Subject: A drawing game built round our markers

Hello,

We make dry-erase ink, fibre nibs and ink reservoirs, and want a family game that sells them. Please design a toy robot figure that players draw on, then move by hand to act out a clue. The set also has two loose props to draw on and a marker. We plan 200,000 sets a year. Our cost per boxed set should stay near US$8.

The figure should read from across a table: at least 200 mm tall, but within 280 mm tall, 300 mm wide and 140 mm deep for our tray. With its cells it must weigh under 450 g. It should stand on a 10 degree slope. One prop should be long, at least 150 mm, and one round, at least 100 mm across. Ink must wipe off everything with a dry or damp cloth and find no open crack.

The game gives the clue to the player and not to the guessers. Our clues run to two lines of 14 characters. The player picks a category, calls up a clue and starts a 60 second turn, which ends with a sound. Power is 4.5 V from AAA cells. They should last a year at two hours a week, with the game left switched on between times.

Children will drop it from a table, 0.9 m. It must meet the toy standards: a 90 N pull on the head, 30 N from a finger on any control, a 133 N press on the props, a cell compartment that needs a tool and keeps its fastenings, and no harm from a short circuit or a reversed cell.

The marker takes our standard parts: a nib 45 mm long with a 4.5 mm head and 3 mm shank, and a reservoir 11.5 mm across and 96 mm long. Capped, it must still write after two years.

Regards,
Product manager, writing instruments

## Design

**Where the clue can hide**

Guessers sit all round the table, so a screen on the chest or back is seen by someone, and it takes drawing surface. A separate handset hides the clue but adds a housing, and at US$8 a set I don't want one. The underside of a foot is hidden while the figure stands, and the player who tips it up can turn it away from the others. It also needs no window in the skin that is drawn on.

That makes the feet large: 82 mm wide and 94 mm long. The display, keys, power slider and sounder take 71 mm of that length. A bay for three AAA cells, even turned across, is 34 mm more, and 105 mm doesn't fit. So the cells go in the other foot. In the trunk they would raise the centre of mass and put a door in the drawing surface. The price is two leads across the crotch.

The figure is 250 mm tall, about 264 mm across the arms and 125 mm deep at the head. I consider jointed arms, but each joint is a gap for ink and adds pieces, and players can act by moving the whole figure. It is one rigid body with no motors.

**A skin with welded seams**

A blow-moulded body has no halves to join, but also no bosses for the soles and nothing to hold a neck. At 200,000 a year I choose injection-moulded ABS halves with 2 mm walls, pulled square to a seam between front and rear. The head is a pair of its own, which takes about 110 cm² of projected area out of the largest mould.

Screws would leave heads in the skin, so the halves are welded ultrasonically. A tongue 1.2 mm high enters a rebate with 0.1 mm of play, and a ridge 0.3 mm high on it melts to close the joint. Cross-shaped posts in sockets line the halves up. A clear coat over the welded body gives the wipe-clean surface. Welding and coating come first, while the body is empty, so no board or lead is shaken or sprayed.

**Holding the head on**

The neck carries a flange 58 mm across and 2 mm thick. Each body shell traps it between a rib below and a shelf above, and a web in a notch stops it turning. The shelves cover about 125 mm of the flange's root. A 90 N pull is 0.72 N per mm; with the full 4 mm lever that bends the root to 0.72 × 4 / (2²/6) = 4.3 MPa.

The fall is worse. I estimate 300 N on one shelf when the figure lands on its face. Gussets tie each shelf to the wall and reach up to cradle the head. Eight of them would leave 29 to 34 MPa in the shell, against 40 MPa for ABS, which is too little margin. Twelve, 5.1 mm apart, raise the section modulus of shelf and gussets from about 270 to 380 mm³, and 34 × 270 / 380 gives 24 MPa at most. Thicker gussets would also do it, but with deeper sink marks in the skin.

The neck needs some play, so a gap of 0.2 mm stays where the head sits in the body. It is filled after the weld with an ABS adhesive that sets hard, because the clear coat would crack over a soft filler.

**The display foot**

Both soles start from the same blank: a plate 2 mm above the table inside a rounded rim, with three screws up into the foot. The raised plate keeps lens, keys and screw heads off the table.

Rim on leg, hard on hard, would be an open crack for ink. A black silicone ring lies between them, flush with the skin, and the leg ends 1 mm above the rim to make room. The screw bosses stop the sole when the ring is squeezed from 1.2 to 1 mm.

The display is a bought reflective LCD with two lines of 16 characters. A backlight would cost money and current. Its driver draws about 0.2 mA when idle, which over 8,760 hours is 1,750 mAh, more than an AAA cell holds. A transistor therefore cuts the display off for sleep.

For the three keys I weigh tactile switches against carbon pills that close combs etched on the board. The board is there anyway, so one silicone mat with three domes is cheaper. The key preloads its dome by 0.1 mm, so the pill lands after about 1.2 mm, and the key's skirt stops on the mat at 1.5 mm. At 2.5 N a child can work it. A 30 N push shears the key's 1 mm flange at 30 / (2π × 4.4 × 1) = 1.1 MPa. Two of the board's six screws stand between the keys, so a finger can't bow the board at the LCD's pins.

The power slider moves 3 mm. Its fork springs 0.5 mm a side over a post on the sole. Each prong is 10 mm long, 1.25 mm thick and 1.6 mm high, so 3EI/L³ gives 1.8 N/mm and 0.9 N. With friction from the bronze contact leaf I expect about 4 N at the finger. The knob's root is 3 by 4 mm; 30 N at its tip, 3.3 mm away, gives 30 × 3.3 / 6 = 17 MPa.

The sounder faces a table when the figure stands, so a duct leads its sound to a port in the heel's rim.

**The battery foot**

The contacts are stamped brass plates that push into slots and hold by barbs. A coil spring presses each cell: 4.6 mm long when fitted from 8 mm free, at about 1.2 N/mm, it gives 4.2 N. Rails in front of the plus contacts let a cell's pip through but stop its flat end, so a reversed cell makes no circuit. A resettable 0.1 A fuse links the second cell to the third, so a short in the leads or board runs through it.

The door has two tabs and one M2.5 screw with a waist. The screw leaves its nut after 2.5 mm, then hangs in the door's own tapped hole.

The two leads are 1 mm thick and squeeze into 0.9 mm gaps between round pegs, to keep a tug off the solder. They run up one leg and down the other, and hang out of the open foot for plugging in. The battery sole goes on first. The display sole is built and tested on the bench, plugged in and screwed on, and the cells and their door follow. Three screws open either foot for repair.

**Props and marker**

The slab is 170 by 90 by 18 mm, the disc 120 mm across and 30 mm thick. Both are welded ABS halves like the body. Their flat faces would sag under the press test, so posts prop them, six in the slab and four in the disc, with ribs 4 mm high running through them. The socket rims stand 0.1 mm off the post shoulders so that the seam closes first in the weld.

The marker is polypropylene, which is flexible enough for snaps that strip off a mould core. The 96 mm reservoir plus 7 mm each for end plug and nose sets the 110 mm barrel. Plug and nose have 0.08 mm of interference at their seats, with tolerances that can only make them tighter. A thin cup in the cap seals on the nose's tip with 0.12 mm of interference.

**Against the brief**

- Size: met, 250 mm tall (200 to 280), about 264 mm wide (300), 125 mm deep (140). Props: met, 170 mm (150) and 120 mm (100).
- Mass: 390 g with cells, under 450 g. Met on that estimate, to be weighed.
- Slope: the rear edge of the soles is 43 mm behind the seam and I put the centre of mass 110 mm up, so it tips near 21 degrees, against 10. Met on that estimate.
- Clue: met, two lines of 16, hidden while the figure stands; the player must shield it while reading. The categories and the 60 second turn rest on the controller's program, still to be written and tested. Loudness is to be tested.
- Supply and marker parts: met, 4.5 V from three AAA cells, and the barrel and nose fit your nib and reservoir: a bore of at least 12.8 mm for the 11.5 mm reservoir, 96 mm between plug and nose, and a 4.2 mm grip on the nib's 4.5 mm head.
- Cell life: 104 hours at 5 mA at most is 520 mAh, and a year asleep at 10 µA is 88 mAh, against about 1,000 mAh. To be tested.
- 90 N pull: the flange holds on paper and, scaled from the fall, the shelf sees about 7 MPa; the welds are to be tested. 30 N on the controls: key and slider have margin on paper; whole unit to be tested.
- 0.9 m drop: to be tested. A break at the neck shelf would leave sharp edges in a child's hands; with twelve gussets I put it at 24 MPa against 40 MPa, a sum that leaves out the notch at the gussets' sharp roots. They need radii, and the drop has to bear the sum out. The roots may show as sink marks in the skin. The hard filler at the head may crack in a fall and open its gap again; it then needs a tougher adhesive. The weld is also a risk: the smooth skin has no flange for a horn, so the energy must travel through the wall. A horn cut to the skin has to prove itself on trial mouldings.
- 133 N press: to be tested. If one post took it all, its shoulders would bear 133 / 3.6 mm² = 37 MPa. That is too near the 40 MPa of ABS: the shoulders need more area, and the bending of faces and ribs between the posts has to be worked out before release.
- Tool-opened door, kept screw, reversed cell: met, by a cross-head screw, its 1.8 mm waist in the door's M2.5 hole, and rails that hold a cell's flat end about 0.4 mm off the plus contact. Short circuit: fused, to be tested.
- Wiping: to be tested on the body's clear coat, on the bare ABS of props and soles, on the marker and on the silicone rings above the soles. No open crack: missed in the soles. The body, head and prop seams are welded shut, the gap at the head is filled, and the rings close the joint between sole and leg; their fit at the sides, far from the screws, is to be tested. There the pockets for the gate stubs leave the 1.2 mm ring up to 1.5 mm of room, so a stub cut shorter than 0.3 mm would leave it loose; the stubs must be held near 0.5 mm. But the model has no seals round the soles' door, keys, slider, screws and sound holes. A wash would let water in, and a damp cloth is to be tested. Seals there would have to let the keys and slider move and the sound out, and are still to be worked out. Or can you accept these openings, where players have no need to draw?
- Two years capped: to be tested. The tight cap may take about 16 N to unclick, with another 14 N of seal drag, which needs a trial with children.
- Cost: not costed; parts, moulds, assembly and box have to be priced against US$8. The text LCD without backlight, the keys on the board and the lack of a handset serve it; the two silicone rings add to it.

design.py (build123d, millimetres) builds the pieces and their assembly, and ends with product, the parts list, where each made piece names the folder of its shop programs. Its other words: bodies: what moves as one, the first standing still; joins: how the copies of a body hold; joints: a tree, each at 0 in the pose drawn; holds_by: the pair that keeps a setting, or hand, or load; loose: taken away before the rest moves; stops: copies that meet at the end of a range; followers: pushed along until they touch; cables: drawn only; order: each copy with the way it comes from, and how far; show: about six seconds of the product at work; beside: lies by the product; bends: pressed aside as the other moves; limbs: a latch, tab or flap that bends as part of its piece; yearly: how many are made in a year; spec: the ratings, loads, sizes and flows of such a product; turn: leaves its place by turning; tolerances: datums, sizes and fits that matter, by piece. Part 1 of 2:

FILE: design.py
"""Pictionary Man: a wipe-clean figure with a clue display in one sole and its cells in the other, two props and a marker."""

import math
from functools import cache

from build123d import *


# Mouldings
WALL, RIB, DRAFT = 2, 1.1, 0.5
LIP_HIGH, LIP_LAND, SEAM_PLAY = 1.2, 0.9, 0.1  # step seam; above its land the lip slopes in, as a lead-in
DIRECTOR = (0.6, 0.3)  # foot and height of the energy director, a ridge of 90 degrees; drawn as moulded, it melts in the weld
POST_D, POST_RIB, POST_OUT, POST_PLAY, SOCKET_WALL = 3, 1, 4, 0.4, 0.9  # cross posts and their sockets
SNAP, LEAD_IN, SLIP = 0.3, 0.3, 0.15  # height of snap beads, chamfers, play of parts that are laid in

# Figure. Each outline (x, z) lies on the seam and runs from the root round the tip, its middle point, and back.
HEIGHT, HEAD_D, HEAD_HIGH, HEAD_FULL = 250, 125, 110, 2.12
HEAD_Z = HEIGHT - HEAD_HIGH / 2
FOOT_X, FOOT_WIDE, SOLE_TOP = 60, 82, 4
TRUNK_SIDE = [(16, 171), (34, 154), (46, 133), (51, 112), (52, 92), (51, 74), (42, 58), (24, 48)]
TRUNK = [*TRUNK_SIDE, (0, 45), *((-x, z) for x, z in reversed(TRUNK_SIDE))]
ARM = [(18, 154), (50, 155), (77, 153), (102, 145), (122, 132), (132, 114), (125, 96), (107, 88), (91, 90), (80, 101), (66, 109), (46, 111), (18, 109)]
LEG = [(102, -12), (FOOT_X + FOOT_WIDE / 2, SOLE_TOP), (99, 21), (92, 39), (80, 54), (61, 65), (41, 72), (25, 71),
       (23, 59), (26, 47), (25, 36), (22, 26), (20, 15), (FOOT_X - FOOT_WIDE / 2, SOLE_TOP), (18, -12)]
# Sections: depth to the front and to the back as shares of half the width, and fullness (2 is an ellipse)
TRUNK_SECTION = (0.84, 0.84, 2.1)
ARM_SECTION = (1.08, 1.08, 2)
LEG_SECTION = (1.22, 1.08, 2.6)
ARMPIT_R, HIP_R = 13, 13

# Neck and inside of the shells
NECK_R, NECK_TOP, NECK_PLAY, NECK_RIB_ARC, NECK_RIB_WIDE = 25, HEAD_Z - 40, 0.1, 70, 16
FLANGE_R, FLANGE_Z, FLANGE_T, FLANGE_TAPER = 29, 135, 2, 1.5
SHELF_WIDE, SHELF_FROM, GUSSETS, GUSSET_PITCH, GUSSET_T = 60, 8, 12, 5.1, 1  # the shelf over the flange, from so far off the seam to the wall
POST_DEEP, BODY_TIE, HEAD_TIE = 34, 14, 12  # posts and their ribs reach through to the wall
BODY_POSTS = [(123, 107, -20), (45, 88, 0), (81, 43, 38)]  # x, z, and the way of the rib to the wall
HEAD_POST_R, HEAD_POST_ANGLES = 53, (-40, 50, 130, 220)

# Soles, about the middle of the foot
FIELD = SOLE_TOP - WALL  # the underside stands this far above the table
SOLE_EDGE = [(0, 1.2), (0.5, 0.6), (1.2, 0.3), (2.1, 0.15), (3, 0.07), (SOLE_TOP, 0)]  # height and inset of the rounded edge
SOLE_RIM, SOLE_LIP_INSET, SOLE_LIP_TOP = 2.4, 2.5, 6
GATE_X, GATE_POCKET = 39.5, (1.8, 11, 0.5)  # room for the stubs of the shells' gates, which press the gasket down into it
GASKET_T, GASKET_WIDE, GASKET_PINCH = 1, 2.4, 0.2  # as squeezed between sole and leg; the bosses on the wells set the squeeze
LEG_LOW = SOLE_TOP + GASKET_T
STUB_ROOM = (0.8, 8)  # the same beside the lens and the door
SOLE_SCREWS = [(0, -40), (-24, 26), (24, 26)]
SOLE_SCREW, SOLE_HOLE, SOLE_PILOT = (2.6, 8), 3.2, 2.1
WELL_D, WELL_WALL, WELL_SEAT, WELL_TOP = 5.8, 1.3, 4.5, 6
BOSS_D, BOSS_TOP, BOSS_SLOPE, BOSS_Y, BOSS_RIB_PITCH = 5.5, 15.5, 3, 30, 3.8

# Display unit
WINDOW, WINDOW_Y, LENS, LENS_T = (42, 13), -25, (47, 18), 1
LCD, LCD_LEDGE, LCD_FRONT_T, LCD_T, LCD_PLAY, POLARISER = (46, 24), 7, 1.3, 2.8, 0.3, 0.2
LCD_CHIP, LCD_CLIP = (8, 2.6, 0.7), 2.2  # on the ledge: the driver under its sealant, and outboard of it the clips of the pins
LCD_PINS, PIN_PITCH, PIN, PIN_LONG, PIN_HOLE = 8, 1.27, (0.5, 0.3), 7, 0.7
LCD_Y = WINDOW_Y + LCD_LEDGE / 2
PIN_Y = LCD_Y + (LCD[1] - PIN[1]) / 2
CUSHION, CUSHION_R = (40, 14, 2), 2  # foam tape, sticky on both sides, that holds the glass to the board
BOARD, BOARD_Y, BOARD_Z, BOARD_T, BOARD_R = (60, 48), -8.5, 9, 1.2, 4
LCD_Z = BOARD_Z - CUSHION[2] - LCD_T
KEY_SCREWS = [(-6.5, -6.5), (6.5, -6.5)]  # between the keys, so that a finger can't bow the board at the LCD's pins
BOARD_SCREWS = [(-26.3, -18), (26.3, -18), (-22, 10), (22, 10), *KEY_SCREWS]
BOARD_SCREW, BOARD_HOLE, BOARD_PILOT, BOARD_BOSS_D = (2, 6), 2.4, 1.6, 4.4
KEY_D, KEY_PITCH, KEY_Y, KEY_LOW, KEY_TRAVEL, KEY_PLAY = 8.6, 13, -1.5, 0.7, 1.5, 0.2
KEY_FLANGE_D, KEY_WALL, KEY_CROWN, KEY_FLAT = 11, 1, 1.8, 0.3  # the flat takes the gate
KEYS = [(k * KEY_PITCH, KEY_Y) for k in (-1, 0, 1)]
MAT, MAT_T, PLUNGER_D, PEG_X, PEG_D = (50, 12), 1, 5.2, 22, 2
WEB_T, WEB_HIGH, WEB_SLOPE = 0.5, 1.4, 45  # each dome folds at 2.5 N, and has lost half of that when its pill lands
MAT_Z, MAT_PINCH, PILL, PILL_GAP, AIR_WAY = BOARD_Z - MAT_T, 0.1, (4, 0.5), 1.3, (1.2, 0.3)
PILL_Z = BOARD_Z - PILL_GAP - PILL[1]
SLIDER, SLIDER_Y, SLIDER_TRAVEL, KNOB, SLIDER_PLAY = (14, 7.6, 1.8), 10, 3, (3, 4), 0.2
# Detent: a fork on the slider springs over a post on the sole; with the leaf's friction it takes 4 N either way
PRONG_LONG, PRONG_T, PRONG_Y, NUB_R, DETENT_WIDE, DETENT_DEEP, DETENT_FLANK = 10, 1.25, 1.5, 0.6, 2.4, 0.5, 40
DETENT_X, NUB_Y = SLIDER[0] / 2 + PRONG_LONG, DETENT_WIDE / 2 - DETENT_DEEP + NUB_R
LEAF_T, LEAF_WIDE, LEAF_R, LEAF_FLAT, LEAF_RISE, LEAF_TIP, LEAF_HOLE = 0.3, 5, 1.2, 4.4, 17, 1.8, 1.7  # 1.7 N on each pad
STUD_D, STUD_OUT, STUD_HEAD_D = 1.5, 2.3, 2.8  # staked over the leaf
LEAF_Z = SOLE_TOP + SLIDER[2]
SOUNDER_D, SOUNDER_Y, SOUNDER_Z, SOUND_HOLE = 20, 27.5, 9, 2.2  # the chamber under the disc rings at 4 kHz
SOUND_PORT, SOUND_DUCT, DUCT_LOW = (18, 1.7), (19, 15), 0.3  # a fence leads the sound to a port in the heel's rim, past the table
SUPPLY_SOCKET_AT, SOUNDER_SOCKET_AT = (9, 7), (-9, 9)
# JST PH and SH, two ways, top entry: socket and plug as (long, wide, high), the plug's nose, and the socket's floor
PH_SOCKET, PH_PLUG, PH_NOSE, PH_FLOOR = (7.95, 5, 6.6), (5.8, 4.5, 6.85), (4.6, 3.4), 1.75
SH_SOCKET, SH_PLUG, SH_NOSE, SH_FLOOR = (4, 2.9, 4.25), (3, 2.8, 5), (3, 1.8), 1.3

# Battery bay for three AAA cells (IEC LR03, 10.5 x 44.5 at most)
CELL_D, CELL_LONG, CELL_PIP, CELL_PITCH, CELL_Z = 10.3, 44.3, (3.7, 1.2), 11.4, 9.4
BAY, BAY_WALL, BAY_TOP, SADDLE_Y = (34.4, 52.6), 1.6, 14.8, 13
PLATE_T, PLATE_HIGH, PLATE_WIDE, BARB, DIMPLE, COLLAR_HIGH = 0.3, 10.8, 9.6, 0.35, (2.6, 0.9), 0.7  # each barb bites 0.2 into its slot
TAB, TAB_HOLE = (3.2, 8), 1.2  # solder tab
TAB_HOLE_Y = PLATE_HIGH / 2 + TAB[1] - 1.8
# Contacts: x of the middle, front (-1) or rear (1) end, and how many cells the plate spans
CONTACTS = [(-CELL_PITCH, -1, 1), (0, -1, 1), (CELL_PITCH, -1, 1), (-CELL_PITCH / 2, 1, 2), (CELL_PITCH, 1, 1)]
FUSE_D, FUSE_T, FUSE_PITCH, FUSE_WIRE, FUSE_REACH = 7.4, 3.1, 5.1, 0.5, 11  # it links two tabs, and hangs 3 mm clear of the bay
LEAD_D, GRIP_X, GRIP_D, GRIP_PITCH, GRIP_HIGH = 1, -12, 2.2, 3.1, 3  # three round pegs grip the two leads, each in a gap of its own
SCOOP_D, SCOOP_X = 14, BAY[0] / 2 + 1  # room for a fingertip beside the outer cell
SLOT_WIDE, SLOT_PLAY, RAIL_T, RAIL_GAP, BACKING = 1.65, 0.35, 1, 6.6, (2.4, 1)  # the rails keep a reversed cell off the plus contact
PLATE_Y = BAY[1] / 2 - BACKING[1] - 0.1  # the plates bear on a rib behind each cell
SPRING_D, SPRING_WIRE, SPRING_COILS, SPRING_FREE = 5.5, 0.5, 4, 8
COLLAR_D = SPRING_D - 2 * SPRING_WIRE - SLIP
SPRING_FITTED = 2 * (PLATE_Y - PLATE_T) - DIMPLE[1] - CELL_LONG
DOOR_WIDE, DOOR_FRONT, DOOR_BACK, DOOR_T, DOOR_PLAY, DOOR_EAR_R = 38, -31.5, 28.5, 1.6, 0.2, 5.5
DOOR_TAB_X, DOOR_TAB, DOOR_SCREW_Y, DOOR_RIB_HIGH = 9, (9, 2.3, 1.3), 32.5, 0.5
DOOR_SPINE = (44, 3)  # length and height of the ribs between the cells
DOOR_TOP = FIELD + DOOR_T
DOOR_SCREW, DOOR_PITCH, WAIST, NUT_HOLE = (2.5, 8), 0.45, (1.8, 5.5), 3  # captive: out of the nut after 2.5 mm, it spins free on its waist for 1.5 more
NUT_AF, NUT_T, NUT_Z = 5, 2, WELL_SEAT + WAIST[1]  # ISO 4032 M2.5
NUT_BOSS_D, NUT_RIM_BORE, NUT_RIM_HIGH, NUT_STAKED_BORE = 8.4, 6.2, 1.6, 3.6  # the rim is staked over the nut

SLAB, SLAB_CORNER_R, PROP_EDGE_R = (170, 90, 18), 12, 4
SLAB_POSTS = [(x, y) for x in (-55, 0, 55) for y in (-22, 22)]
DISC_D, DISC_HIGH, DISC_POST_R, DISC_POSTS, PROP_RIB_HIGH = 120, 30, 32, 4, 4
BARREL_D, BARREL_LONG, BARREL_WALL, SPIGOT_D, SPIGOT_LONG = 19, 96, 1.3, 15.2, 14
SPIGOT_TAPER, CLICK_Z, CLICK_HIGH, CLICK_FLANK = 1, 4, 0.2, 15  # the bead that the cap clicks over, from the shoulder
CLICK_R = SPIGOT_D / 2 + CLICK_HIGH - CLICK_Z * math.tan(math.radians(SPIGOT_TAPER))
BARREL_TAPER, SPIGOT_BORE, SEAT_LONG, SEAT_DRAFT = 0.75, 12, 3, 0.04
BARREL_BORE, BARREL_END = BARREL_D - 2 * BARREL_WALL, BARREL_LONG + SPIGOT_LONG
NOSE_D, NOSE_TIP_D, NOSE_LONG, NIB_D, NIB_OUT, NIB_LONG = 13.6, 7.5, 24, 4.5, 6, 45
PLUG_T, PLUG_LONG, PLUG_GRIP, NOSE_SHANK, BEAD_END = 1.5, 7, 0.08, 7, 3.9
TIGHT_BAND = 0.17  # plug and nose seal the ink in by their grip; they are held so much over size at most and their seats so much under, never the other way
NIB_GRIP, NIB_VENT = 0.3, 0.4  # a groove beside the nib lets air in as ink leaves
NIB_SHANK_D, NIB_SEAT, NIB_POINT = 3, 3.5, 3  # the nib's shoulder stops on a ledge so deep in the nose; its tail is pointed
RESERVOIR_D, RESERVOIR_LONG = 11.5, 96
CAP_D, CAP_LONG, CAP_TAPER, CAP_END_R, CAP_MOUTH_R, CAP_WALL = 21, 58, 1.5, 6, 1.5, 2
CAP_BORE, CAP_NUBS, CAP_NUB_WIDE, CAP_CATCH = 15.8, 2, 3, 0.1  # nubs that catch behind the bead, with 16 N
SEAL_BORE, SEAL_WALL, SEAL_LAP = 7.55, 0.7, 2.5  # a thin cup in the cap seals on the nose's tip, and drags 14 N
SLAB_AT, SLAB_TURN, DISC_AT = (154, -142), -42, (208, 222)
MARKER_AT, MARKER_TURN, CAP_AT, CAP_TURN = (231, -109), 184, (-77, -203), -54
WRITING_ANGLE, STROKE = 30, 60

STANDING = (Align.CENTER, Align.CENTER, Align.MIN)
HANGING = (Align.CENTER, Align.CENTER, Align.MAX)
SEAM = Plane.ZX  # between front and rear; its normal points to the rear


def tan(degrees):
    return math.tan(math.radians(degrees))


def level(z):
    return Plane.XY.offset(z)


def oval(plane, half, front, back, full):
    """A smooth closed curve: half to each side along the plane's x, front and back along its y."""
    points = []
    for angle in range(90, 450, 15):
        c, s = math.cos(math.radians(angle)), math.sin(math.radians(angle))
        r = (abs(c) ** full + abs(s) ** full) ** (-1 / full)
        points.append(plane.from_local_coords((half * r * c, (back if s > 0 else front) * r * s)))
    return Wire([Edge.make_spline(points, periodic=True, parameters=list(range(len(points) + 1)))])


def limb(outline, shape, inset, count=22):
    """A loft through ovals that span the outline from root to tip, inset under the skin."""
    front, back, full = shape
    points, rear = [Vector(x, 0, z) for x, z in outline], Vector(0, 1, 0)
    line, end = Edge.make_spline(points), points[len(points) // 2]
    tip = line.param_at_point(end)
    inward = rear * math.copysign(inset, (line % tip).cross(rear).dot(points[0] + points[-1] - end * 2))
    sections = []
    for k in range(count + 1):
        share = 0.988 * k / count
        sides = (tip * share, 1 - (1 - tip) * share)
        skin_half = (line @ sides[0] - line @ sides[1]).length / 2
        a, b = (line @ u + (line % u).cross(inward) for u in sides)
        half = (a - b).length / 2
        plane = Plane((a + b) / 2, a - b, (a - b).cross(rear))
        sections.append(oval(plane, half, half + (front - 1) * skin_half, half + (back - 1) * skin_half, full))
    return Solid.make_loft(sections)


def turned(profile, arc=360):
    """A profile of (r, z) turned about z, evenly to both sides of +x."""
    with BuildPart() as body:
        with BuildSketch(Plane.XZ.rotated((0, 0, -arc / 2))):
            with BuildLine():
                Polyline(*profile, close=True)
            make_face()
        revolve(revolution_arc=arc)
    return body.part


def drafted(d, low, high, draft=DRAFT):
    """A round pin that is d across at low and narrows toward high."""
    return turned([(0, low), (d / 2, low), (d / 2 - abs(high - low) * tan(draft), high), (0, high)])


# Skins: each gives the solid that lies inset under the surface


@cache
def body_skin(inset):
    with BuildPart() as body:
        add(limb(TRUNK, TRUNK_SECTION, inset))
        for outline, shape, blend in ((ARM, ARM_SECTION, ARMPIT_R), (LEG, LEG_SECTION, HIP_R)):
            before, left = body.part, limb(outline, shape, inset)
            right = left.mirror(Plane.YZ)
            add([left, right])
            fillet(new_edges(before, left, right, combined=body.part), blend + inset)
    return body.part


@cache
def head_skin(inset):
    radius = HEAD_D / 2 - inset
    with BuildPart() as head:
        with BuildSketch(SEAM.shift_origin((0, 0, HEAD_Z))):
            add(Face(oval(Plane.XY, HEAD_HIGH / 2 - inset, radius, radius, HEAD_FULL)))
            split(bisect_by=Plane.XZ)
        revolve()
    return head.part


@cache
def slab_skin(inset):
    with BuildPart() as slab:
        with BuildSketch():
            RectangleRounded(SLAB[0] - 2 * inset, SLAB[1] - 2 * inset, SLAB_CORNER_R - inset)
        extrude(amount=SLAB[2] / 2 - inset, taper=2 * DRAFT)
        fillet(slab.edges().group_by(Axis.Z)[-1], PROP_EDGE_R - inset)
        mirror(about=Plane.XY)
    return slab.part


@cache
def disc_skin(inset):
    with BuildPart() as disc:
        add(drafted(DISC_D - 2 * inset, 0, DISC_HIGH / 2 - inset, 2 * DRAFT))
        fillet(disc.edges().group_by(Axis.Z)[-1], PROP_EDGE_R - inset)
        mirror(about=Plane.XY)
    return disc.part


# Welded halves: the front or lower one has the lip and posts, the rear or upper one the rebate and sockets

SEAMS = {body_skin: SEAM, head_skin: SEAM, slab_skin: Plane.XY, disc_skin: Plane.XY}


@cache
def seam_face(skin, inset):
    """The skin's outline on its seam; that of the body closes under the floor."""
    return skin(inset).intersect(Face.make_rect(3 * HEIGHT, 3 * HEIGHT, SEAMS[skin]))[0].split(level(inset - 2 * WALL))


@cache
def lip(skin):
    """A tongue along the seam, whose lead-in runs up into the energy director."""
    way, outside, inside = SEAMS[skin].z_dir, (WALL + SEAM_PLAY) / 2, WALL - SEAM_PLAY / 2
    corners = [(outside, 0), (outside, LIP_LAND), (inside - DIRECTOR[0] / 2, LIP_HIGH + DIRECTOR[1]), (inside, LIP_HIGH), (inside, 0)]
    rails = [Pos(way * high) * seam_face(skin, inset).outer_wire() for inset, high in corners]
    return Solid.make_loft([*rails, rails[0]], ruled=True)


def rebate(skin):
    return Solid.extrude(seam_face(skin, (WALL - SEAM_PLAY) / 2), SEAMS[skin].z_dir * LIP_HIGH)


def post_cross(across, tie=0):
    with BuildSketch() as cross:
        Rectangle(POST_RIB, across)
        with Locations((-across / 2, 0)):
            Rectangle(across / 2 + max(tie, across / 2), POST_RIB, align=(Align.MIN, Align.CENTER))
    return cross.sketch


@cache
def post(socket, deep, tie=0):
    """A post below z = 0 or a socket above it, with a rib of length tie along +x. A post without that rib has shoulders, on which the socket's rim bears."""
    r = (POST_D + POST_PLAY) / 2 + SOCKET_WALL
    with BuildPart() as pillar:
        if socket:
            add(drafted(2 * r, 0, deep, -DRAFT))
            if tie:
                with BuildSketch(level(POST_OUT)):
                    Rectangle(tie, POST_RIB, align=(Align.MIN, Align.CENTER))
                extrude(amount=deep - POST_OUT, taper=-DRAFT)
            add(drafted(POST_D + POST_PLAY, 0, deep), mode=Mode.SUBTRACT)
        else:
            extrude(post_cross(POST_D if tie else 2 * r, tie), -deep, taper=-DRAFT)
    return pillar.part


@cache
def post_tip():
    with BuildPart() as tip:
        extrude(post_cross(POST_D), POST_OUT, taper=DRAFT)
        add(turned([(0, 0), (POST_D / 2 + 1.4, 0), (POST_D / 2 - 0.5, POST_OUT), (0, POST_OUT)]), mode=Mode.INTERSECT)
    return tip.part


def on_seam(x, z, way):
    return Location(Plane((x, 0, z), Vector(1, 0, 0).rotate(Axis.Y, -way), SEAM.z_dir))


BODY_POST_PLACES = [place for x, z, way in BODY_POSTS for place in (on_seam(x, z, way), on_seam(-x, z, 180 - way))]
HEAD_POST_PLACES = [on_seam(HEAD_POST_R * math.cos(math.radians(a)), HEAD_Z + HEAD_POST_R * math.sin(math.radians(a)), a) for a in HEAD_POST_ANGLES]
SLAB_POST_PLACES = [Pos(x, y) for x, y in SLAB_POSTS]
DISC_POST_PLACES = [Rot(Z=360 * k / DISC_POSTS) * Pos(DISC_POST_R, 0) for k in range(DISC_POSTS)]


def on_flange(r, side, play=0):
    """A point (r, z) on the flange's upper (1) or lower (-1) face; it thins toward its edge."""
    return r, FLANGE_Z + side * (FLANGE_T / 2 + play - (r - NECK_R) * tan(FLANGE_TAPER))


@cache
def neck_ribs():
    """The flange lies on a rib and under a shelf, with a web between them that keys it; they point to +x.
    Gussets tie the shelf to the wall and reach up to the head, which they cradle."""
    inner, outer = NECK_R + 2 * NECK_PLAY, NECK_R + NECK_RIB_WIDE
    under, over = ([on_flange(r, side, NECK_PLAY) for r in (inner, outer)] for side in (-1, 1))
    back, shelf_top = under[0][1] - RIB, over[0][1] + RIB
    with BuildPart() as ribs:
        with BuildSketch(Plane.YZ.offset(SHELF_FROM)):
            with Locations((0, shelf_top)):
                Rectangle(SHELF_WIDE, 2 * RIB, align=(Align.CENTER, Align.MAX))
        extrude(amount=outer - SHELF_FROM, taper=-DRAFT)
        for y in ((k - (GUSSETS - 1) / 2) * GUSSET_PITCH for k in range(GUSSETS)):
            start = math.sqrt(max(inner**2 - (abs(y) + GUSSET_T) ** 2, (SHELF_FROM + 1) ** 2))
            with BuildSketch(Plane.YZ.offset(start)):
                with Locations((y, shelf_top - RIB / 2)):
                    Rectangle(GUSSET_T, NECK_TOP - shelf_top, align=(Align.CENTER, Align.MIN))
            extrude(amount=outer - start, taper=-DRAFT)
        add(turned([*over, (outer, NECK_TOP + 1), (inner, NECK_TOP + 1)]), mode=Mode.INTERSECT)
        add(turned([*under, (outer, back - NECK_RIB_WIDE * tan(2 * DRAFT)), (inner, back)], NECK_RIB_ARC))
        with BuildSketch(Plane.YZ.offset(NECK_R + 1)):
            with Locations((0, FLANGE_Z)):
                Rectangle(RIB, FLANGE_T + RIB)
        extrude(amount=NECK_RIB_WIDE - 2, taper=-DRAFT)
    return ribs.part


def above_bosses(side, y=0):
    """The sloping plane on which the foot's slide meets the core, seen from y."""
    return Plane((0, side * BOSS_Y - y, BOSS_TOP), (1, 0, 0), (0, -side * tan(BOSS_SLOPE), 1))


@cache
def foot_boss(side):
    """A boss for a sole screw, with the two ribs that tie it to the front (-1) or rear (1) wall."""
    y = next(y for _, y in SOLE_SCREWS if y * side > 0)
    with BuildPart() as boss:
        add(drafted(BOSS_D, WELL_TOP, BOSS_TOP + 3, -DRAFT))
        with BuildSketch(level(SOLE_LIP_TOP + 1)):
            with Locations((0, side * BODY_TIE / 2)):
                with GridLocations(BOSS_RIB_PITCH, 0, 2, 1):
                    Rectangle(RIB, BODY_TIE)
        extrude(amount=BOSS_TOP - SOLE_LIP_TOP + 2, taper=-DRAFT)
        split(bisect_by=above_bosses(side, y), keep=Keep.BOTTOM)
        add(drafted(SOLE_PILOT + 0.05, WELL_TOP, WELL_SEAT + SOLE_SCREW[1] + 1), mode=Mode.SUBTRACT)
        add(drafted(SOLE_SCREW[0] + 0.2, WELL_TOP, WELL_TOP + 2 * LEAD_IN, 35), mode=Mode.SUBTRACT)
    return boss.part


@cache
def shell_room(side):
    """The hollow of the body, less what stands in the front (-1) or rear (1) shell."""
    with BuildPart() as room:
        add(body_skin(WALL))
        with Locations(BODY_POST_PLACES):
            add(post(side > 0, POST_DEEP, BODY_TIE), mode=Mode.SUBTRACT)
        add(neck_ribs(), rotation=(0, 0, 90 * side), mode=Mode.SUBTRACT)
        with Locations([(foot + x, y) for foot in (-FOOT_X, FOOT_X) for x, y in SOLE_SCREWS if y * side > 0]):
            add(foot_boss(side), mode=Mode.SUBTRACT)
    return room.part


def head_seat():
    return head_skin(-2 * NECK_PLAY)


@cache
def shell_lip():
    with BuildPart() as ring:
        add(lip(body_skin))
        split(bisect_by=level(LEG_LOW))
        add(head_skin(-1), mode=Mode.SUBTRACT)
    return ring.part


def shell(side):
    with BuildPart() as half:
        add(body_skin(0))
        add(head_seat(), mode=Mode.SUBTRACT)
        split(bisect_by=SEAM, keep=Keep.TOP if side > 0 else Keep.BOTTOM)
        split(bisect_by=level(LEG_LOW))
        add(shell_room(side), mode=Mode.SUBTRACT)
    return half.part


def make_front_shell():
    with BuildPart() as front:
        add(shell(-1))
        add(shell_lip())
        with Locations(BODY_POST_PLACES):
            add(post_tip())
    return front.part


def make_rear_shell():
    with BuildPart() as rear:
        add(shell(1))
        add(rebate(body_skin), mode=Mode.SUBTRACT)
    return rear.part


@cache
def head_outside():
    """The head with its neck and the notched flange."""
    bore = NECK_R - WALL - 1
    with BuildPart() as head:
        add(head_skin(0))
        add(turned([(0, on_flange(bore, -1)[1]), on_flange(bore, -1), on_flange(FLANGE_R, -1), on_flange(FLANGE_R, 1), on_flange(NECK_R, 1),
                    (NECK_R, NECK_TOP), (0, NECK_TOP)]))
        with BuildSketch(level(FLANGE_Z)) as notches:
            with PolarLocations(NECK_R + 0.6, 2, 90):
                Trapezoid(RIB + 0.6, 5, 92, rotation=-90, align=(Align.CENTER, Align.MIN))
            fillet(notches.vertices(), 0.6)
        extrude(amount=FLANGE_T, both=True, mode=Mode.SUBTRACT)
    return head.part


@cache
def head_room(side):
    with BuildPart() as room:
        add(head_skin(WALL))
        add(turned([(0, FLANGE_Z - 6), (NECK_R - WALL, FLANGE_Z - 4), (NECK_R - WALL, NECK_TOP), (0, NECK_TOP)]))
        with Locations(HEAD_POST_PLACES):
            add(post(side > 0, POST_DEEP, HEAD_TIE), mode=Mode.SUBTRACT)
    return room.part


@cache
def head_lip():
    with BuildPart() as ring:
        add(lip(head_skin))
        with Locations((0, 0, FLANGE_Z)):
            Box(2 * NECK_R + 1, 10, 40, mode=Mode.SUBTRACT)
    return ring.part


def head_half(side):
    with BuildPart() as half:
        add(head_outside())
        add(head_room(side), mode=Mode.SUBTRACT)
        split(bisect_by=SEAM, keep=Keep.TOP if side > 0 else Keep.BOTTOM)
    return half.part


def make_head_front():
    with BuildPart() as front:
        add(head_half(-1))
        add(head_lip())
        with Locations(HEAD_POST_PLACES):
            add(post_tip())
    return front.part


def make_head_rear():
    with BuildPart() as rear:
        add(head_half(1))
        add(rebate(head_skin), mode=Mode.SUBTRACT)
    return rear.part


def prop_half(skin, places, high, side):
    """The upper (1) or lower (-1) half of a prop, with a cross of ribs through each post."""
    with BuildPart() as room:
        add(skin(WALL))
        with BuildSketch(level(side * (high / 2 - WALL - PROP_RIB_HIGH))):
            for x in {round(place.position.X) for place in places}:
                with Locations((x, 0)):
                    Rectangle(RIB, 2 * SLAB[0])
            for y in {round(place.position.Y) for place in places}:
                with Locations((0, y)):
                    Rectangle(2 * SLAB[0], RIB)
        extrude(amount=PROP_RIB_HIGH + 1, dir=(0, 0, side), taper=-DRAFT, mode=Mode.SUBTRACT)
        with Locations(places):
            add(post(side > 0, high / 2), mode=Mode.SUBTRACT)
    with BuildPart() as half:
        add(skin(0))
        add(room.part, mode=Mode.SUBTRACT)
        split(bisect_by=Plane.XY, keep=Keep.TOP if side > 0 else Keep.BOTTOM)
        if side > 0:
            add(rebate(skin), mode=Mode.SUBTRACT)
            # The sockets reach down past the rebate to prop the face, and leave the seam its play to close first
            with Locations(places):
                add(post(True, LIP_HIGH).split(level(SEAM_PLAY)))
                add(drafted(POST_D + POST_PLAY, 0, high / 2 - WALL), mode=Mode.SUBTRACT)
        else:
            add(lip(skin))
            with Locations(places):
                add(post_tip())
    return half.part


def make_slab_top():
    return prop_half(slab_skin, SLAB_POST_PLACES, SLAB[2], 1)


def make_slab_bottom():
    return prop_half(slab_skin, SLAB_POST_PLACES, SLAB[2], -1)


def make_disc_top():
    return prop_half(disc_skin, DISC_POST_PLACES, DISC_HIGH, 1)


def make_disc_bottom():
    return prop_half(disc_skin, DISC_POST_PLACES, DISC_HIGH, -1)


# Soles


def sole_loft(*rows):
    """A loft through the foot's outline; each row is a height and an inset."""
    front, back, full = LEG_SECTION
    half = FOOT_WIDE / 2
    return Solid.make_loft([oval(level(z), half - inset, front * half - inset, back * half - inset, full) for z, inset in rows])


@cache
def sole_blank():
    """A plate on a rounded rim, with the lip that enters the foot and three wells for the screws."""
    with BuildPart() as sole:
        add(sole_loft(*SOLE_EDGE))
        add(sole_loft((-1, SOLE_RIM - 0.2), (FIELD, SOLE_RIM + 0.4)), mode=Mode.SUBTRACT)
        add(sole_loft((SOLE_TOP, SOLE_LIP_INSET), (SOLE_LIP_TOP, SOLE_LIP_INSET + 0.25)))
        add(sole_loft((SOLE_TOP, SOLE_LIP_INSET + RIB + 0.2), (SOLE_LIP_TOP + 1, SOLE_LIP_INSET + RIB + 0.1)), mode=Mode.SUBTRACT)
        with Locations((-GATE_X, 0, SOLE_TOP), (GATE_X, 0, SOLE_TOP)):
            Box(*GATE_POCKET, align=HANGING, mode=Mode.SUBTRACT)
        with Locations(SOLE_SCREWS):
            add(drafted(WELL_D + 2 * WELL_WALL, SOLE_TOP, WELL_TOP, 2))
            add(drafted(WELL_D, FIELD, WELL_SEAT, 2), mode=Mode.SUBTRACT)
            Cylinder(SOLE_HOLE / 2, WELL_TOP, align=STANDING, mode=Mode.SUBTRACT)
    return sole.part


def make_sole_gasket(squeezed=True):
    """A soft ring on the sole's rim. As moulded it is higher and narrower, and grips the sole's lip; squeezed, it comes flush with the skin."""
    free = 0 if squeezed else GASKET_PINCH
    top = LEG_LOW + free
    with BuildPart() as gasket:
        add(sole_loft((SOLE_TOP, 3 * free), (top, 3 * free)))
        add(sole_loft((SOLE_TOP - 1, GASKET_WIDE + free), (top + 1, GASKET_WIDE + free)), mode=Mode.SUBTRACT)
    return gasket.part


def detent_post():
    """The outline that the slider's nubs ride over; at either end of the stroke they lie against its flanks."""
    half = DETENT_WIDE / 2
    flat = SLIDER_TRAVEL / 2 - NUB_R / math.sin(math.radians(DETENT_FLANK)) + (NUB_Y - half) / tan(DETENT_FLANK)
    end = (flat + NUB_R / tan(DETENT_FLANK), half - NUB_R)
    side = [(-end[0], end[1]), (-flat, half), (flat, half), end]
    with BuildSketch() as outline:
        Polygon(*((-x, -y) for x, y in reversed(side)), *reversed(side), align=None)
    return outline.sketch


def make_display_sole():
    pocket = (LCD[0] + 2 * LCD_PLAY, LCD[1] + 2 * LCD_PLAY)
    collar_d = KEY_FLANGE_D + 2 * KEY_PLAY
    with BuildPart() as sole:
        add(sole_blank())
        # Frame round the LCD, a web from it to the collars round the keys, guides beside the slider
        with BuildSketch(level(SOLE_TOP)):
            with Locations((0, LCD_Y)):
                RectangleRounded(pocket[0] + 2 * RIB, pocket[1] + 2 * RIB, RIB)
            with Locations((0, KEY_Y)):
                Rectangle(2 * KEY_PITCH, KEY_Y - LCD_Y, align=(Align.CENTER, Align.MAX))
        extrude(amount=MAT_Z - SOLE_TOP, taper=DRAFT)
        with Locations(KEYS):
            add(drafted(collar_d + 2 * RIB, SOLE_TOP, MAT_Z + MAT_PINCH))
        with BuildSketch(level(SOLE_TOP)):
            with Locations((0, SLIDER_Y)):
                with GridLocations(0, SLIDER[1] + 2 * SLIDER_PLAY + RIB, 1, 2):
                    Rectangle(SLIDER[0] + SLIDER_TRAVEL + 2, RIB)
        extrude(amount=3, taper=DRAFT)
        # A detent post at each end, so that the slider goes in either way round
        with BuildSketch(level(SOLE_TOP)):
            with Locations((-DETENT_X, SLIDER_Y), (DETENT_X, SLIDER_Y)):
                add(detent_post())
        extrude(amount=SLIDER[2] + SLIDER_PLAY + LEAD_IN)
        chamfer(sole.edges(Select.LAST).group_by(Axis.Z)[-1], LEAD_IN)
        # Bosses for the board, pegs for the mat, ring for the sounder
        with Locations(BOARD_SCREWS):
            add(drafted(BOARD_BOSS_D, BOARD_Z, SOLE_TOP, -DRAFT))
            add(drafted(BOARD_PILOT + 0.05, BOARD_Z, SOLE_TOP - 0.6), mode=Mode.SUBTRACT)
            add(drafted(BOARD_SCREW[0] + 0.1, BOARD_Z, BOARD_Z - 2 * LEAD_IN, 35), mode=Mode.SUBTRACT)
        with Locations((-PEG_X, KEY_Y), (PEG_X, KEY_Y)):
            add(drafted(PEG_D, SOLE_TOP, BOARD_Z - 0.3))
        r = SOUNDER_D / 2
        with Locations((0, SOUNDER_Y)):
            add(turned([(r - 0.7, SOLE_TOP), (r + 1.2, SOLE_TOP), (r + 1.1, SOUNDER_Z + 0.8), (r + 0.2, SOUNDER_Z + 0.8), (r + 0.15, SOUNDER_Z), (r - 0.6, SOUNDER_Z)]))
        # Pockets
        with BuildSketch(level(SOLE_TOP)):
            with Locations((0, LCD_Y)):
                Rectangle(*pocket)
        extrude(amount=MAT_Z - SOLE_TOP, taper=-DRAFT, mode=Mode.SUBTRACT)
        with BuildSketch(level(MAT_Z - 2 * LEAD_IN)):
            with Locations((0, LCD_Y)):
                Rectangle(*pocket)
        extrude(amount=2 * LEAD_IN + MAT_PINCH, taper=-25, mode=Mode.SUBTRACT)
        with Locations(KEYS):
            add(drafted(collar_d, SOLE_TOP, MAT_Z + MAT_PINCH, -DRAFT), mode=Mode.SUBTRACT)
        with BuildSketch(level(FIELD)):
            with Locations((0, WINDOW_Y)):
                RectangleRounded(LENS[0] + 0.3, LENS[1] + 0.3, 2.65)
                RectangleRounded(LENS[0] + 2 * STUB_ROOM[0], STUB_ROOM[1], 0.4)
        extrude(amount=LENS_T, mode=Mode.SUBTRACT)
        # Window, key holes, the slider's slot, sound holes
        with BuildSketch(level(FIELD)):
            with Locations((0, WINDOW_Y)):
                RectangleRounded(*WINDOW, 1)
            with Locations(KEYS):
                Circle(KEY_D / 2 + KEY_PLAY)
            with Locations((0, SLIDER_Y)):
                Rectangle(KNOB[0] + SLIDER_TRAVEL, KNOB[1] + 3 * SLIDER_PLAY)
            with Locations((0, SOUNDER_Y)):
                Circle(SOUND_HOLE / 2)
                with PolarLocations(2 * SOUND_HOLE, 6):
                    Circle(SOUND_HOLE / 2)
        extrude(amount=WALL, mode=Mode.SUBTRACT)
        # Sound duct and port
        with BuildSketch(level(DUCT_LOW)):
            with Locations((0, SOUNDER_Y)):
                for wide, mode in ((SOUND_DUCT[0] + 2 * RIB, Mode.ADD), (SOUND_DUCT[0], Mode.SUBTRACT)):
                    Circle(wide / 2, mode=mode)
                    Rectangle(wide, SOUND_DUCT[1], align=(Align.CENTER, Align.MIN), mode=mode)
        extrude(amount=FIELD - DUCT_LOW)
        with BuildSketch(Plane.XZ.offset(-SOUNDER_Y)):
            RectangleRounded(SOUND_PORT[0], 2 * SOUND_PORT[1], 1)
        extrude(amount=-SOUNDER_D, mode=Mode.SUBTRACT)
    return sole.part


def make_lens():
    with BuildPart() as lens:
        with BuildSketch():
            RectangleRounded(*LENS, 2.5)
        extrude(amount=LENS_T)
    return lens.part


def make_key():
    """A cup with a flange; its skirt meets the mat at the end of the stroke."""
    r, flange, top = KEY_D / 2, KEY_FLANGE_D / 2, MAT_Z - KEY_TRAVEL
    with BuildPart() as key:
        add(turned([(0, KEY_LOW), (r - 0.05, KEY_LOW), (r, SOLE_TOP), (flange, SOLE_TOP), (flange - 0.03, top), (flange - KEY_WALL + 0.05, top),
                    (flange - KEY_WALL, SOLE_TOP + KEY_WALL), (r - KEY_WALL - 0.1, SOLE_TOP + KEY_WALL), (r - KEY_WALL - 0.2, KEY_LOW + KEY_CROWN), (0, KEY_LOW + KEY_CROWN)]))
        fillet(key.edges().group_by(Axis.Z)[0], 1)
        split(bisect_by=Plane.YZ.offset(flange - KEY_FLAT), keep=Keep.BOTTOM)
    return key.part


def make_key_mat():
    """Three domes on one base, each with a stub for its pill; the pill meets the board before its key stops, and an air way vents the domes."""
    r, stub, foot = PLUNGER_D / 2, PILL[0] / 2, KEY_LOW + KEY_CROWN - MAT_PINCH
    knee, rim = Vector(r, MAT_Z - WEB_HIGH), Vector(r + WEB_HIGH / tan(WEB_SLOPE), MAT_Z)
    inner_knee, inner_rim = (p + Vector(0, WEB_T).rotate(Axis.Z, WEB_SLOPE) for p in (knee, rim))
    with BuildPart() as mat:
        with BuildSketch(level(MAT_Z)):
            RectangleRounded(*MAT, 3)
            with GridLocations(2 * PEG_X, 0, 2, 1):
                Circle(PEG_D / 2, mode=Mode.SUBTRACT)
            with Locations([(x, y - KEY_Y) for x, y in KEY_SCREWS]):
                Circle(BOARD_BOSS_D / 2 + KEY_PLAY, mode=Mode.SUBTRACT)
        extrude(amount=MAT_T)
        with Locations((0, 0, BOARD_Z)):
            Box(MAT[0], *AIR_WAY, align=HANGING, mode=Mode.SUBTRACT)
        with GridLocations(KEY_PITCH, 0, len(KEYS), 1):
            add(turned([(0, foot), (r - 0.1, foot), knee, rim, (0, MAT_Z)]))
            add(turned([(0, PILL_Z), (stub, PILL_Z), (stub, inner_knee.Y), inner_knee, inner_rim, (inner_rim.X + 0.05, BOARD_Z), (0, BOARD_Z)]), mode=Mode.SUBTRACT)
    return mat.part


def make_power_slider(staked=True):
    with BuildPart() as slider:
        with BuildSketch(level(SOLE_TOP)):
            RectangleRounded(SLIDER[0], SLIDER[1], 0.6)
        extrude(amount=SLIDER[2])
        # The detent's fork, which stands clear of the sole
        with BuildSketch(level(SOLE_TOP + SLIDER_PLAY)) as fork:
            with Locations((-DETENT_X - NUB_R, PRONG_Y)):
                Rectangle(DETENT_X, PRONG_T, align=(Align.MIN, Align.MIN))
                Rectangle(2 * NUB_R, PRONG_Y - NUB_Y, align=(Align.MIN, Align.MAX))
            with Locations((-DETENT_X, NUB_Y)):
                Circle(NUB_R)
            mirror(about=Plane.XZ)
            RectangleRounded(SLIDER[0], SLIDER[1], 0.6)
            fillet([v for v in fork.vertices() if abs(v.X + SLIDER[0] / 2) < 0.01 and abs(v.Y) < PRONG_Y + PRONG_T + 0.01], 0.4)
        extrude(amount=SLIDER[2] - SLIDER_PLAY)
        with BuildSketch(level(SOLE_TOP)):
            Rectangle(*KNOB)
        extrude(amount=KEY_LOW - SOLE_TOP, taper=DRAFT)
        fillet(slider.edges().group_by(Axis.Z)[0].filter_by(Axis.Y), 0.8)
        # Rails that keep the leaf straight and bear a finger's push, and the leaf's stud
        with BuildSketch(level(LEAF_Z)):
            with GridLocations(0, SLIDER[1] - RIB, 1, 2):
                Rectangle(SLIDER[0] - 4, RIB)
        extrude(amount=BOARD_Z - SLIDER_PLAY - LEAF_Z, taper=DRAFT)
        with Locations((0, 0, LEAF_Z)):
            Cylinder(STUD_D / 2, LEAF_T, align=STANDING)
        head_d = STUD_HEAD_D if staked else STUD_D
        with Locations((0, 0, LEAF_Z + LEAF_T)):
            Cylinder(head_d / 2, STUD_OUT * (STUD_D / head_d) ** 2, align=STANDING)
    return slider.part


def leaf_line():
    """The corners of the leaf's middle line, from the peg out to one tip."""
    bend = LEAF_R + LEAF_T / 2
    rise = BOARD_Z - LEAF_Z - LEAF_T + bend * (1 / math.cos(math.radians(LEAF_RISE)) - 1)
    knee = Vector(LEAF_FLAT / 2, LEAF_T / 2)
    crest = knee + Vector(rise / tan(LEAF_RISE), rise)
    return [knee, crest, crest + Vector(LEAF_TIP, 0).rotate(Axis.Z, -LEAF_RISE)]


def make_switch_leaf():
    wing = leaf_line()
    with BuildPart() as leaf:
        with BuildSketch(Plane.XZ):
            with BuildLine():
                FilletPolyline(*(Vector(-p.X, p.Y) for p in reversed(wing)), *wing, radius=LEAF_R + LEAF_T / 2)
            trace(line_width=LEAF_T)
        extrude(amount=LEAF_WIDE / 2, both=True)
        Hole(LEAF_HOLE / 2)
    return leaf.part


def make_lcd_cushion():
    with BuildPart() as cushion:
        with BuildSketch():
            RectangleRounded(CUSHION[0], CUSHION[1], CUSHION_R)
        extrude(amount=CUSHION[2])
    return cushion.part


def make_board():
    with BuildPart() as board:
        with BuildSketch():
            with Locations((0, BOARD_Y)):
                RectangleRounded(*BOARD, BOARD_R)
            with Locations(BOARD_SCREWS):
                Circle(BOARD_HOLE / 2, mode=Mode.SUBTRACT)
            with Locations((0, PIN_Y)):
                with GridLocations(PIN_PITCH, 0, LCD_PINS, 1):
                    Circle(PIN_HOLE / 2, mode=Mode.SUBTRACT)
        extrude(amount=BOARD_T)
    return board.part


def door_outline(grow):
    with BuildSketch() as outline:
        with Locations((0, (DOOR_FRONT + DOOR_BACK) / 2)):
            RectangleRounded(DOOR_WIDE + 2 * grow, DOOR_BACK - DOOR_FRONT + 2 * grow, 2 + grow)
        with Locations((0, DOOR_SCREW_Y - DOOR_EAR_R / 2)):
            SlotCenterToCenter(DOOR_EAR_R, 2 * (DOOR_EAR_R + grow), rotation=90)
        with Locations((SCOOP_X, 0)):
            Circle((SCOOP_D + DOOR_WIDE - BAY[0]) / 2 + grow)
    return outline.sketch


def plate_width(cells):
    return PLATE_WIDE + (cells - 1) * CELL_PITCH


def make_battery_sole(staked=True):
    deep, seat_top, roof = BAY_TOP - DOOR_TOP, DOOR_TOP + WALL, BAY_TOP + BAY_WALL
    with BuildPart() as sole:
        add(sole_blank())
        # The door's seat, the bay with its scoop, the pegs that grip the leads, and the nut's boss with its web
        with BuildSketch(level(SOLE_TOP)):
            add(door_outline(DOOR_PLAY + BAY_WALL))
        extrude(amount=seat_top - SOLE_TOP)
        with BuildSketch(level(seat_top)):
            RectangleRounded(BAY[0] + 2 * BAY_WALL, BAY[1] + 2 * BAY_WALL, BAY_WALL)
        extrude(amount=roof - seat_top, taper=DRAFT)
        with Locations((SCOOP_X, 0)):
            add(drafted(SCOOP_D + 2 * BAY_WALL, seat_top, roof))
        with Locations((GRIP_X, 0, roof)):
            with GridLocations(0, GRIP_PITCH, 1, 3):
                Cylinder(GRIP_D / 2, GRIP_HIGH, align=STANDING)
        fillet(sole.edges().group_by(Axis.Z)[-1], GRIP_D / 3)
        with Locations((0, DOOR_SCREW_Y)):
            add(drafted(2 * DOOR_EAR_R + 1.4, seat_top, WELL_TOP + BAY_WALL))
            add(drafted(NUT_BOSS_D, NUT_Z + NUT_T, WELL_TOP + BAY_WALL, -DRAFT))
        with BuildSketch(level(seat_top)):
            with Locations((0, BAY[1] / 2 + BAY_WALL / 2)):
                Rectangle(NUT_AF, DOOR_SCREW_Y - BAY[1] / 2, align=(Align.CENTER, Align.MIN))
        extrude(amount=NUT_Z + NUT_T - seat_top, taper=DRAFT)
        with BuildSketch(level(FIELD)):
            add(door_outline(DOOR_PLAY))
            RectangleRounded(DOOR_WIDE + 2 * STUB_ROOM[0], STUB_ROOM[1], 0.4)
        extrude(amount=DOOR_T, mode=Mode.SUBTRACT)
        # Room for the cells, and behind the rails a slot for each contact
        with BuildSketch(level(DOOR_TOP)):
            Rectangle(BAY[0], BAY[1] - 2 * (SLOT_WIDE + RAIL_T))
            with GridLocations(CELL_PITCH, 0, 3, 1):
                Rectangle(RAIL_GAP, BAY[1])
            for x, end, cells in CONTACTS:
                with Locations((x, end * (BAY[1] - SLOT_WIDE) / 2)):
                    Rectangle(plate_width(cells) + SLOT_PLAY, SLOT_WIDE)
            with GridLocations(CELL_PITCH, BAY[1] - BACKING[1], 3, 2):
                Rectangle(*BACKING, mode=Mode.SUBTRACT)
        extrude(amount=deep, taper=DRAFT, mode=Mode.SUBTRACT)
        with Locations((SCOOP_X, 0)):
            add(drafted(SCOOP_D, DOOR_TOP, BAY_TOP), mode=Mode.SUBTRACT)
        # Saddles that the cells lie in
        with BuildSketch(Plane.XZ.offset(-SADDLE_Y), Plane.XZ.offset(SADDLE_Y)):
            with Locations((0, BAY_TOP + 0.5)):
                Rectangle(BAY[0] + 1, 3.5, align=(Align.CENTER, Align.MAX))
            with Locations((0, CELL_Z)):
                with GridLocations(CELL_PITCH, 0, 3, 1):
                    Circle(CELL_D / 2 + 0.15, mode=Mode.SUBTRACT)
        extrude(amount=RIB / 2, both=True)
        # Slits for the solder tabs, windows for the door's tabs
        with BuildSketch(level(BAY_TOP)):
            with Locations([(x, end * (PLATE_Y - 0.45)) for x, end, cells in CONTACTS if cells == 1]):
                Rectangle(TAB[0] + 0.6, 1)
        extrude(amount=BAY_WALL, mode=Mode.SUBTRACT)
        with BuildSketch(level(SOLE_TOP)):
            with Locations((-DOOR_TAB_X, DOOR_FRONT), (DOOR_TAB_X, DOOR_FRONT)):
                Rectangle(DOOR_TAB[0] + 1, 7)
        extrude(amount=WALL, mode=Mode.SUBTRACT)
        with BuildSketch(level(DOOR_TOP)):
            with Locations((-DOOR_TAB_X, DOOR_FRONT - DOOR_PLAY), (DOOR_TAB_X, DOOR_FRONT - DOOR_PLAY)):
                Rectangle(DOOR_TAB[0] + 1, 3.5 + DOOR_PLAY, align=(Align.CENTER, Align.MIN))
        extrude(amount=SOLE_TOP - DOOR_TOP, mode=Mode.SUBTRACT)
        # The door screw's way, the nut's pocket and its rim
        with Locations((0, DOOR_SCREW_Y)):
            add(drafted(WELL_D + 2 * WELL_WALL + 0.6, DOOR_TOP, WELL_TOP, 2), mode=Mode.SUBTRACT)
            Cylinder(NUT_HOLE / 2, NUT_Z, align=STANDING, mode=Mode.SUBTRACT)
        with BuildSketch(level(NUT_Z)):
            with Locations((0, DOOR_SCREW_Y)):
                RegularPolygon((NUT_AF + SLIP) / 2, 6, major_radius=False)
        extrude(amount=NUT_T, mode=Mode.SUBTRACT)
        bore = NUT_STAKED_BORE if staked else NUT_RIM_BORE
        with BuildSketch(level(NUT_Z + NUT_T)):
            with Locations((0, DOOR_SCREW_Y)):
                Circle(NUT_BOSS_D / 2)
                Circle(bore / 2, mode=Mode.SUBTRACT)
        extrude(amount=NUT_RIM_HIGH * (NUT_BOSS_D**2 - NUT_RIM_BORE**2) / (NUT_BOSS_D**2 - bore**2))
    return sole.part


def make_battery_door(hole=DOOR_SCREW[0]):
    wide, out, thick = DOOR_TAB
    under = SOLE_TOP + 0.1
    with BuildPart() as door:
        with BuildSketch(level(FIELD)):
            add(door_outline(0))
        extrude(amount=DOOR_T)
        with BuildSketch(Plane.YZ.offset(-DOOR_TAB_X), Plane.YZ.offset(DOOR_TAB_X)):
            with Locations((DOOR_FRONT, 0)):
                Polygon((0, DOOR_TOP), (1.6, DOOR_TOP), (1.4, under + thick), (-out, under + thick), (-out, under + 0.4), (0.8 - out, under), (0, under), align=None)
        extrude(amount=wide / 2, both=True)
        # Ribs that keep the cells in their saddles, and two that keep the door from bowing out in a fall
        with BuildSketch(level(DOOR_TOP)):
            with GridLocations(0, 2 * SADDLE_Y, 1, 2):
                Rectangle(BAY[0] - 4, RIB)
        extrude(amount=DOOR_RIB_HIGH)
        with BuildSketch(level(DOOR_TOP)):
            with GridLocations(CELL_PITCH, 0, 2, 1):
                Rectangle(RIB, DOOR_SPINE[0])
        extrude(amount=DOOR_SPINE[1], taper=2 * DRAFT)
        with Locations((0, DOOR_SCREW_Y)):
            add(drafted(WELL_D + 2 * WELL_WALL, DOOR_TOP, WELL_TOP, 2))
            add(drafted(WELL_D, FIELD, WELL_SEAT, 2), mode=Mode.SUBTRACT)
            Cylinder(hole / 2, WELL_TOP, align=STANDING, mode=Mode.SUBTRACT)
    return door.part


def plate_outline(cells, tab):
    """The corners of a contact plate, with a barb on each side and a solder tab at +y."""
    x, y = plate_width(cells) / 2, PLATE_HIGH / 2
    side = [(x - 0.6, -y), (x, 0.6 - y), (x, -1), (x + BARB, -0.3), (x + BARB, 0.3), (x, 1), (x, y - 0.6), (x - 0.6, y)]
    if tab:
        side += [(TAB[0] / 2, y), (TAB[0] / 2, y + TAB[1] - 0.6), (TAB[0] / 2 - 0.6, y + TAB[1])]
    return side + [(-x, y) for x, y in reversed(side)]


def contact(dimple_x=None, collar_x=None):
    """A plate with a dimple for a cell's plus, a collar for a spring, or both."""
    single = None in (dimple_x, collar_x)
    r, high = DIMPLE[0] / 2, DIMPLE[1]
    with BuildPart() as plate:
        with BuildSketch():
            Polygon(*plate_outline(1 if single else 2, single), align=None)
            if single:
                with Locations((0, TAB_HOLE_Y)):
                    Circle(TAB_HOLE / 2, mode=Mode.SUBTRACT)
        extrude(amount=PLATE_T)
        if dimple_x is not None:
            with Locations((dimple_x, 0, PLATE_T)):
                Cone(r + high, r, high, align=STANDING)
            with Locations((dimple_x, 0)):
                Cone(r + high, r, high, align=STANDING, mode=Mode.SUBTRACT)
        if collar_x is not None:
            with Locations((collar_x, 0)):
                Cylinder(COLLAR_D / 2, PLATE_T + COLLAR_HIGH, align=STANDING)
                Hole((COLLAR_D - PLATE_T) / 2)
    return plate.part


def make_plus_contact():
    return contact(dimple_x=0)


def make_minus_contact():
    return contact(collar_x=0)


def make_bridge_contact():
    return contact(CELL_PITCH / 2, -CELL_PITCH / 2)


def make_cell_spring():
    with BuildPart() as spring:
        Cylinder(SPRING_D / 2, SPRING_FITTED, align=STANDING)
        Hole(SPRING_D / 2 - SPRING_WIRE)
    return spring.part


# Marker, along z from its rear end


def make_marker_barrel():
    """The end plug's bead sits in a groove, ramped so that it strips off the core; the nose's barb springs out behind a ledge in the spigot."""
    less, slim = BARREL_LONG * tan(BARREL_TAPER), SPIGOT_LONG * tan(BARREL_TAPER)
    bore, seat = BARREL_BORE / 2, SPIGOT_BORE / 2
    ramp, crest = CLICK_HIGH / tan(CLICK_FLANK), BARREL_LONG + CLICK_Z
    root, before, after, end = ((SPIGOT_D / 2 - (z - BARREL_LONG) * tan(SPIGOT_TAPER), z) for z in (BARREL_LONG, crest - ramp, crest + ramp, BARREL_END))
    outside = [(BARREL_D / 2, 0), (BARREL_D / 2 - less, BARREL_LONG), root, before, (CLICK_R, crest), after, end]
    groove = SNAP + 0.05
    rear = [(bore + LEAD_IN, 0), (bore + SEAT_DRAFT, 2 * LEAD_IN), (bore, SEAT_LONG), (bore + groove, SEAT_LONG + groove), (bore, PLUG_LONG), (bore - less, BARREL_LONG - 3)]
    front = [(seat + LEAD_IN, BARREL_END), (seat - SEAT_DRAFT, BARREL_END - 2 * LEAD_IN), (seat, BARREL_END - SEAT_LONG),
             (seat + groove, BARREL_END - SEAT_LONG), (seat + SNAP + slim, BARREL_LONG)]
    with BuildPart() as barrel:
        add(turned([*outside, *front, *reversed(rear)]))
    return barrel.part

def make_marker_end_plug():
    r = (BARREL_BORE + PLUG_GRIP) / 2
    with BuildPart() as plug:
        add(turned([(0, -PLUG_T), (BARREL_D / 2, -PLUG_T), (BARREL_D / 2, 0), (r, 0), (r, SEAT_LONG), (r + SNAP, SEAT_LONG + SNAP), (r + SNAP, BEAD_END),
                    (r - 0.4, PLUG_LONG), (r - 1.1, PLUG_LONG), (r - 1.3, 0), (0, 0)]))
        fillet(plug.edges().group_by(Axis.Z)[0], 0.8)
        add(drafted(3, 0, PLUG_LONG))
    return plug.part


def make_marker_nose():
    """The coloured cone that grips the nib's head and stops its shoulder; its shank seals in the spigot. z = 0 is the barrel's end."""
    r, tip, bore, way = SPIGOT_BORE / 2, NOSE_TIP_D / 2, (NIB_D - NIB_GRIP) / 2, (NIB_SHANK_D + SLIP) / 2
    shank, ledge, step, stop = r + PLUG_GRIP / 2, SEAT_LONG + 0.05, NOSE_LONG - 5, NOSE_LONG - NIB_SEAT
    with BuildPart() as nose:
        add(turned([(r - 0.4, -NOSE_SHANK), (r + SNAP, -BEAD_END), (r + SNAP, -ledge), (shank, -ledge), (shank - SEAT_DRAFT, 0),
                    (NOSE_D / 2, 0), (tip + 1, step), (tip + 0.2, step + 0.5), (tip, NOSE_LONG),
                    (NIB_D / 2 + LEAD_IN, NOSE_LONG), (bore, NOSE_LONG - 3 * LEAD_IN), (bore, stop), (way, stop), (way, step), (tip - 0.6, step - 2), (r - 1.3, 0), (r - 1.2, -NOSE_SHANK)]))
        with BuildSketch(level(step - 2)):
            with Locations((bore, 0)):
                with Locations((NIB_VENT + NIB_GRIP / 2, 0)):
                    Rectangle(bore, 2 * NIB_VENT, align=(Align.MAX, Align.CENTER))
        extrude(amount=NOSE_LONG - step + 2, mode=Mode.SUBTRACT)
    return nose.part


def make_marker_cap():
    """Its mouth stops on the barrel's shoulder just as the nubs have passed the bead."""
    r, bore, floor = CAP_D / 2, CAP_BORE / 2, CAP_LONG - CAP_WALL
    end, seal, mouth = r - CAP_LONG * tan(CAP_TAPER), SEAL_BORE / 2, SPIGOT_LONG + NOSE_LONG - SEAL_LAP
    slim, nub, nub_z = (floor - mouth) * tan(DRAFT), CLICK_R - CAP_CATCH, CLICK_Z - CAP_CATCH / tan(CLICK_FLANK) - 0.1
    ramp = (bore - nub) / tan(CLICK_FLANK)
    with BuildPart() as cap:
        add(turned([(0, 0), (r, 0), (end, CAP_LONG), (0, CAP_LONG)]))
        fillet(cap.edges().group_by(Axis.Z)[-1], CAP_END_R)
        fillet(cap.edges().group_by(Axis.Z)[0], CAP_MOUTH_R)
        with BuildPart(mode=Mode.SUBTRACT) as hollow:
            add(turned([(0, 0), (bore, 0), (end - CAP_WALL, floor), (0, floor)]))
            fillet(hollow.edges().group_by(Axis.Z)[-1], CAP_WALL)
        add(turned([(seal + 0.2, mouth), (seal + SEAL_WALL, mouth), (seal + SEAL_WALL + slim, floor), (seal - slim, floor), (seal, mouth + 2 * LEAD_IN)]))
        with PolarLocations(0, CAP_NUBS):
            add(turned([(bore, nub_z - ramp), (bore, nub_z + ramp), (nub, nub_z)], math.degrees(CAP_NUB_WIDE / bore)))
    return cap.part


# Bought parts


def pan_screw(d, long, head_d, head_high, point):
    with BuildPart() as screw:
        Cylinder(head_d / 2, head_high, align=STANDING)
        fillet(screw.edges().group_by(Axis.Z)[-1], 0.45 * head_high)
        add(turned([(0, 0), (d / 2, 0), (d / 2, point - long), (d / 2 - point / 2, -long), (0, -long)]))
        with BuildSketch(level(head_high)):
            Rectangle(0.55 * head_d, 0.12 * head_d)
            Rectangle(0.12 * head_d, 0.55 * head_d)
        extrude(amount=-0.6 * head_high, mode=Mode.SUBTRACT)
    return screw.part


def make_sole_screw():
    return pan_screw(*SOLE_SCREW, 4.9, 2.16, 2.1)


def make_board_screw():
    return pan_screw(*BOARD_SCREW, 3.8, 1.66, 1.6)


def make_door_screw():
    with BuildPart() as screw:
        add(pan_screw(*DOOR_SCREW, 5, 2.1, 0.4))
        add(turned([(WAIST[0] / 2, 0), (2, 0), (2, -WAIST[1] - 0.5), (WAIST[0] / 2, 0.4 - WAIST[1])]), mode=Mode.SUBTRACT)
    return screw.part


def make_door_nut():
    with BuildPart() as nut:
        with BuildSketch():
            RegularPolygon(NUT_AF / 2, 6, major_radius=False)
            Circle(DOOR_SCREW[0] / 2, mode=Mode.SUBTRACT)
        extrude(amount=NUT_T)
    return nut.part


def make_cell():
    with BuildPart() as cell:
        Cylinder(CELL_D / 2, CELL_LONG - CELL_PIP[1], align=STANDING)
        chamfer(cell.edges().filter_by(GeomType.CIRCLE), 0.4)
        Cylinder(CELL_PIP[0] / 2, CELL_LONG, align=STANDING)
    return cell.part
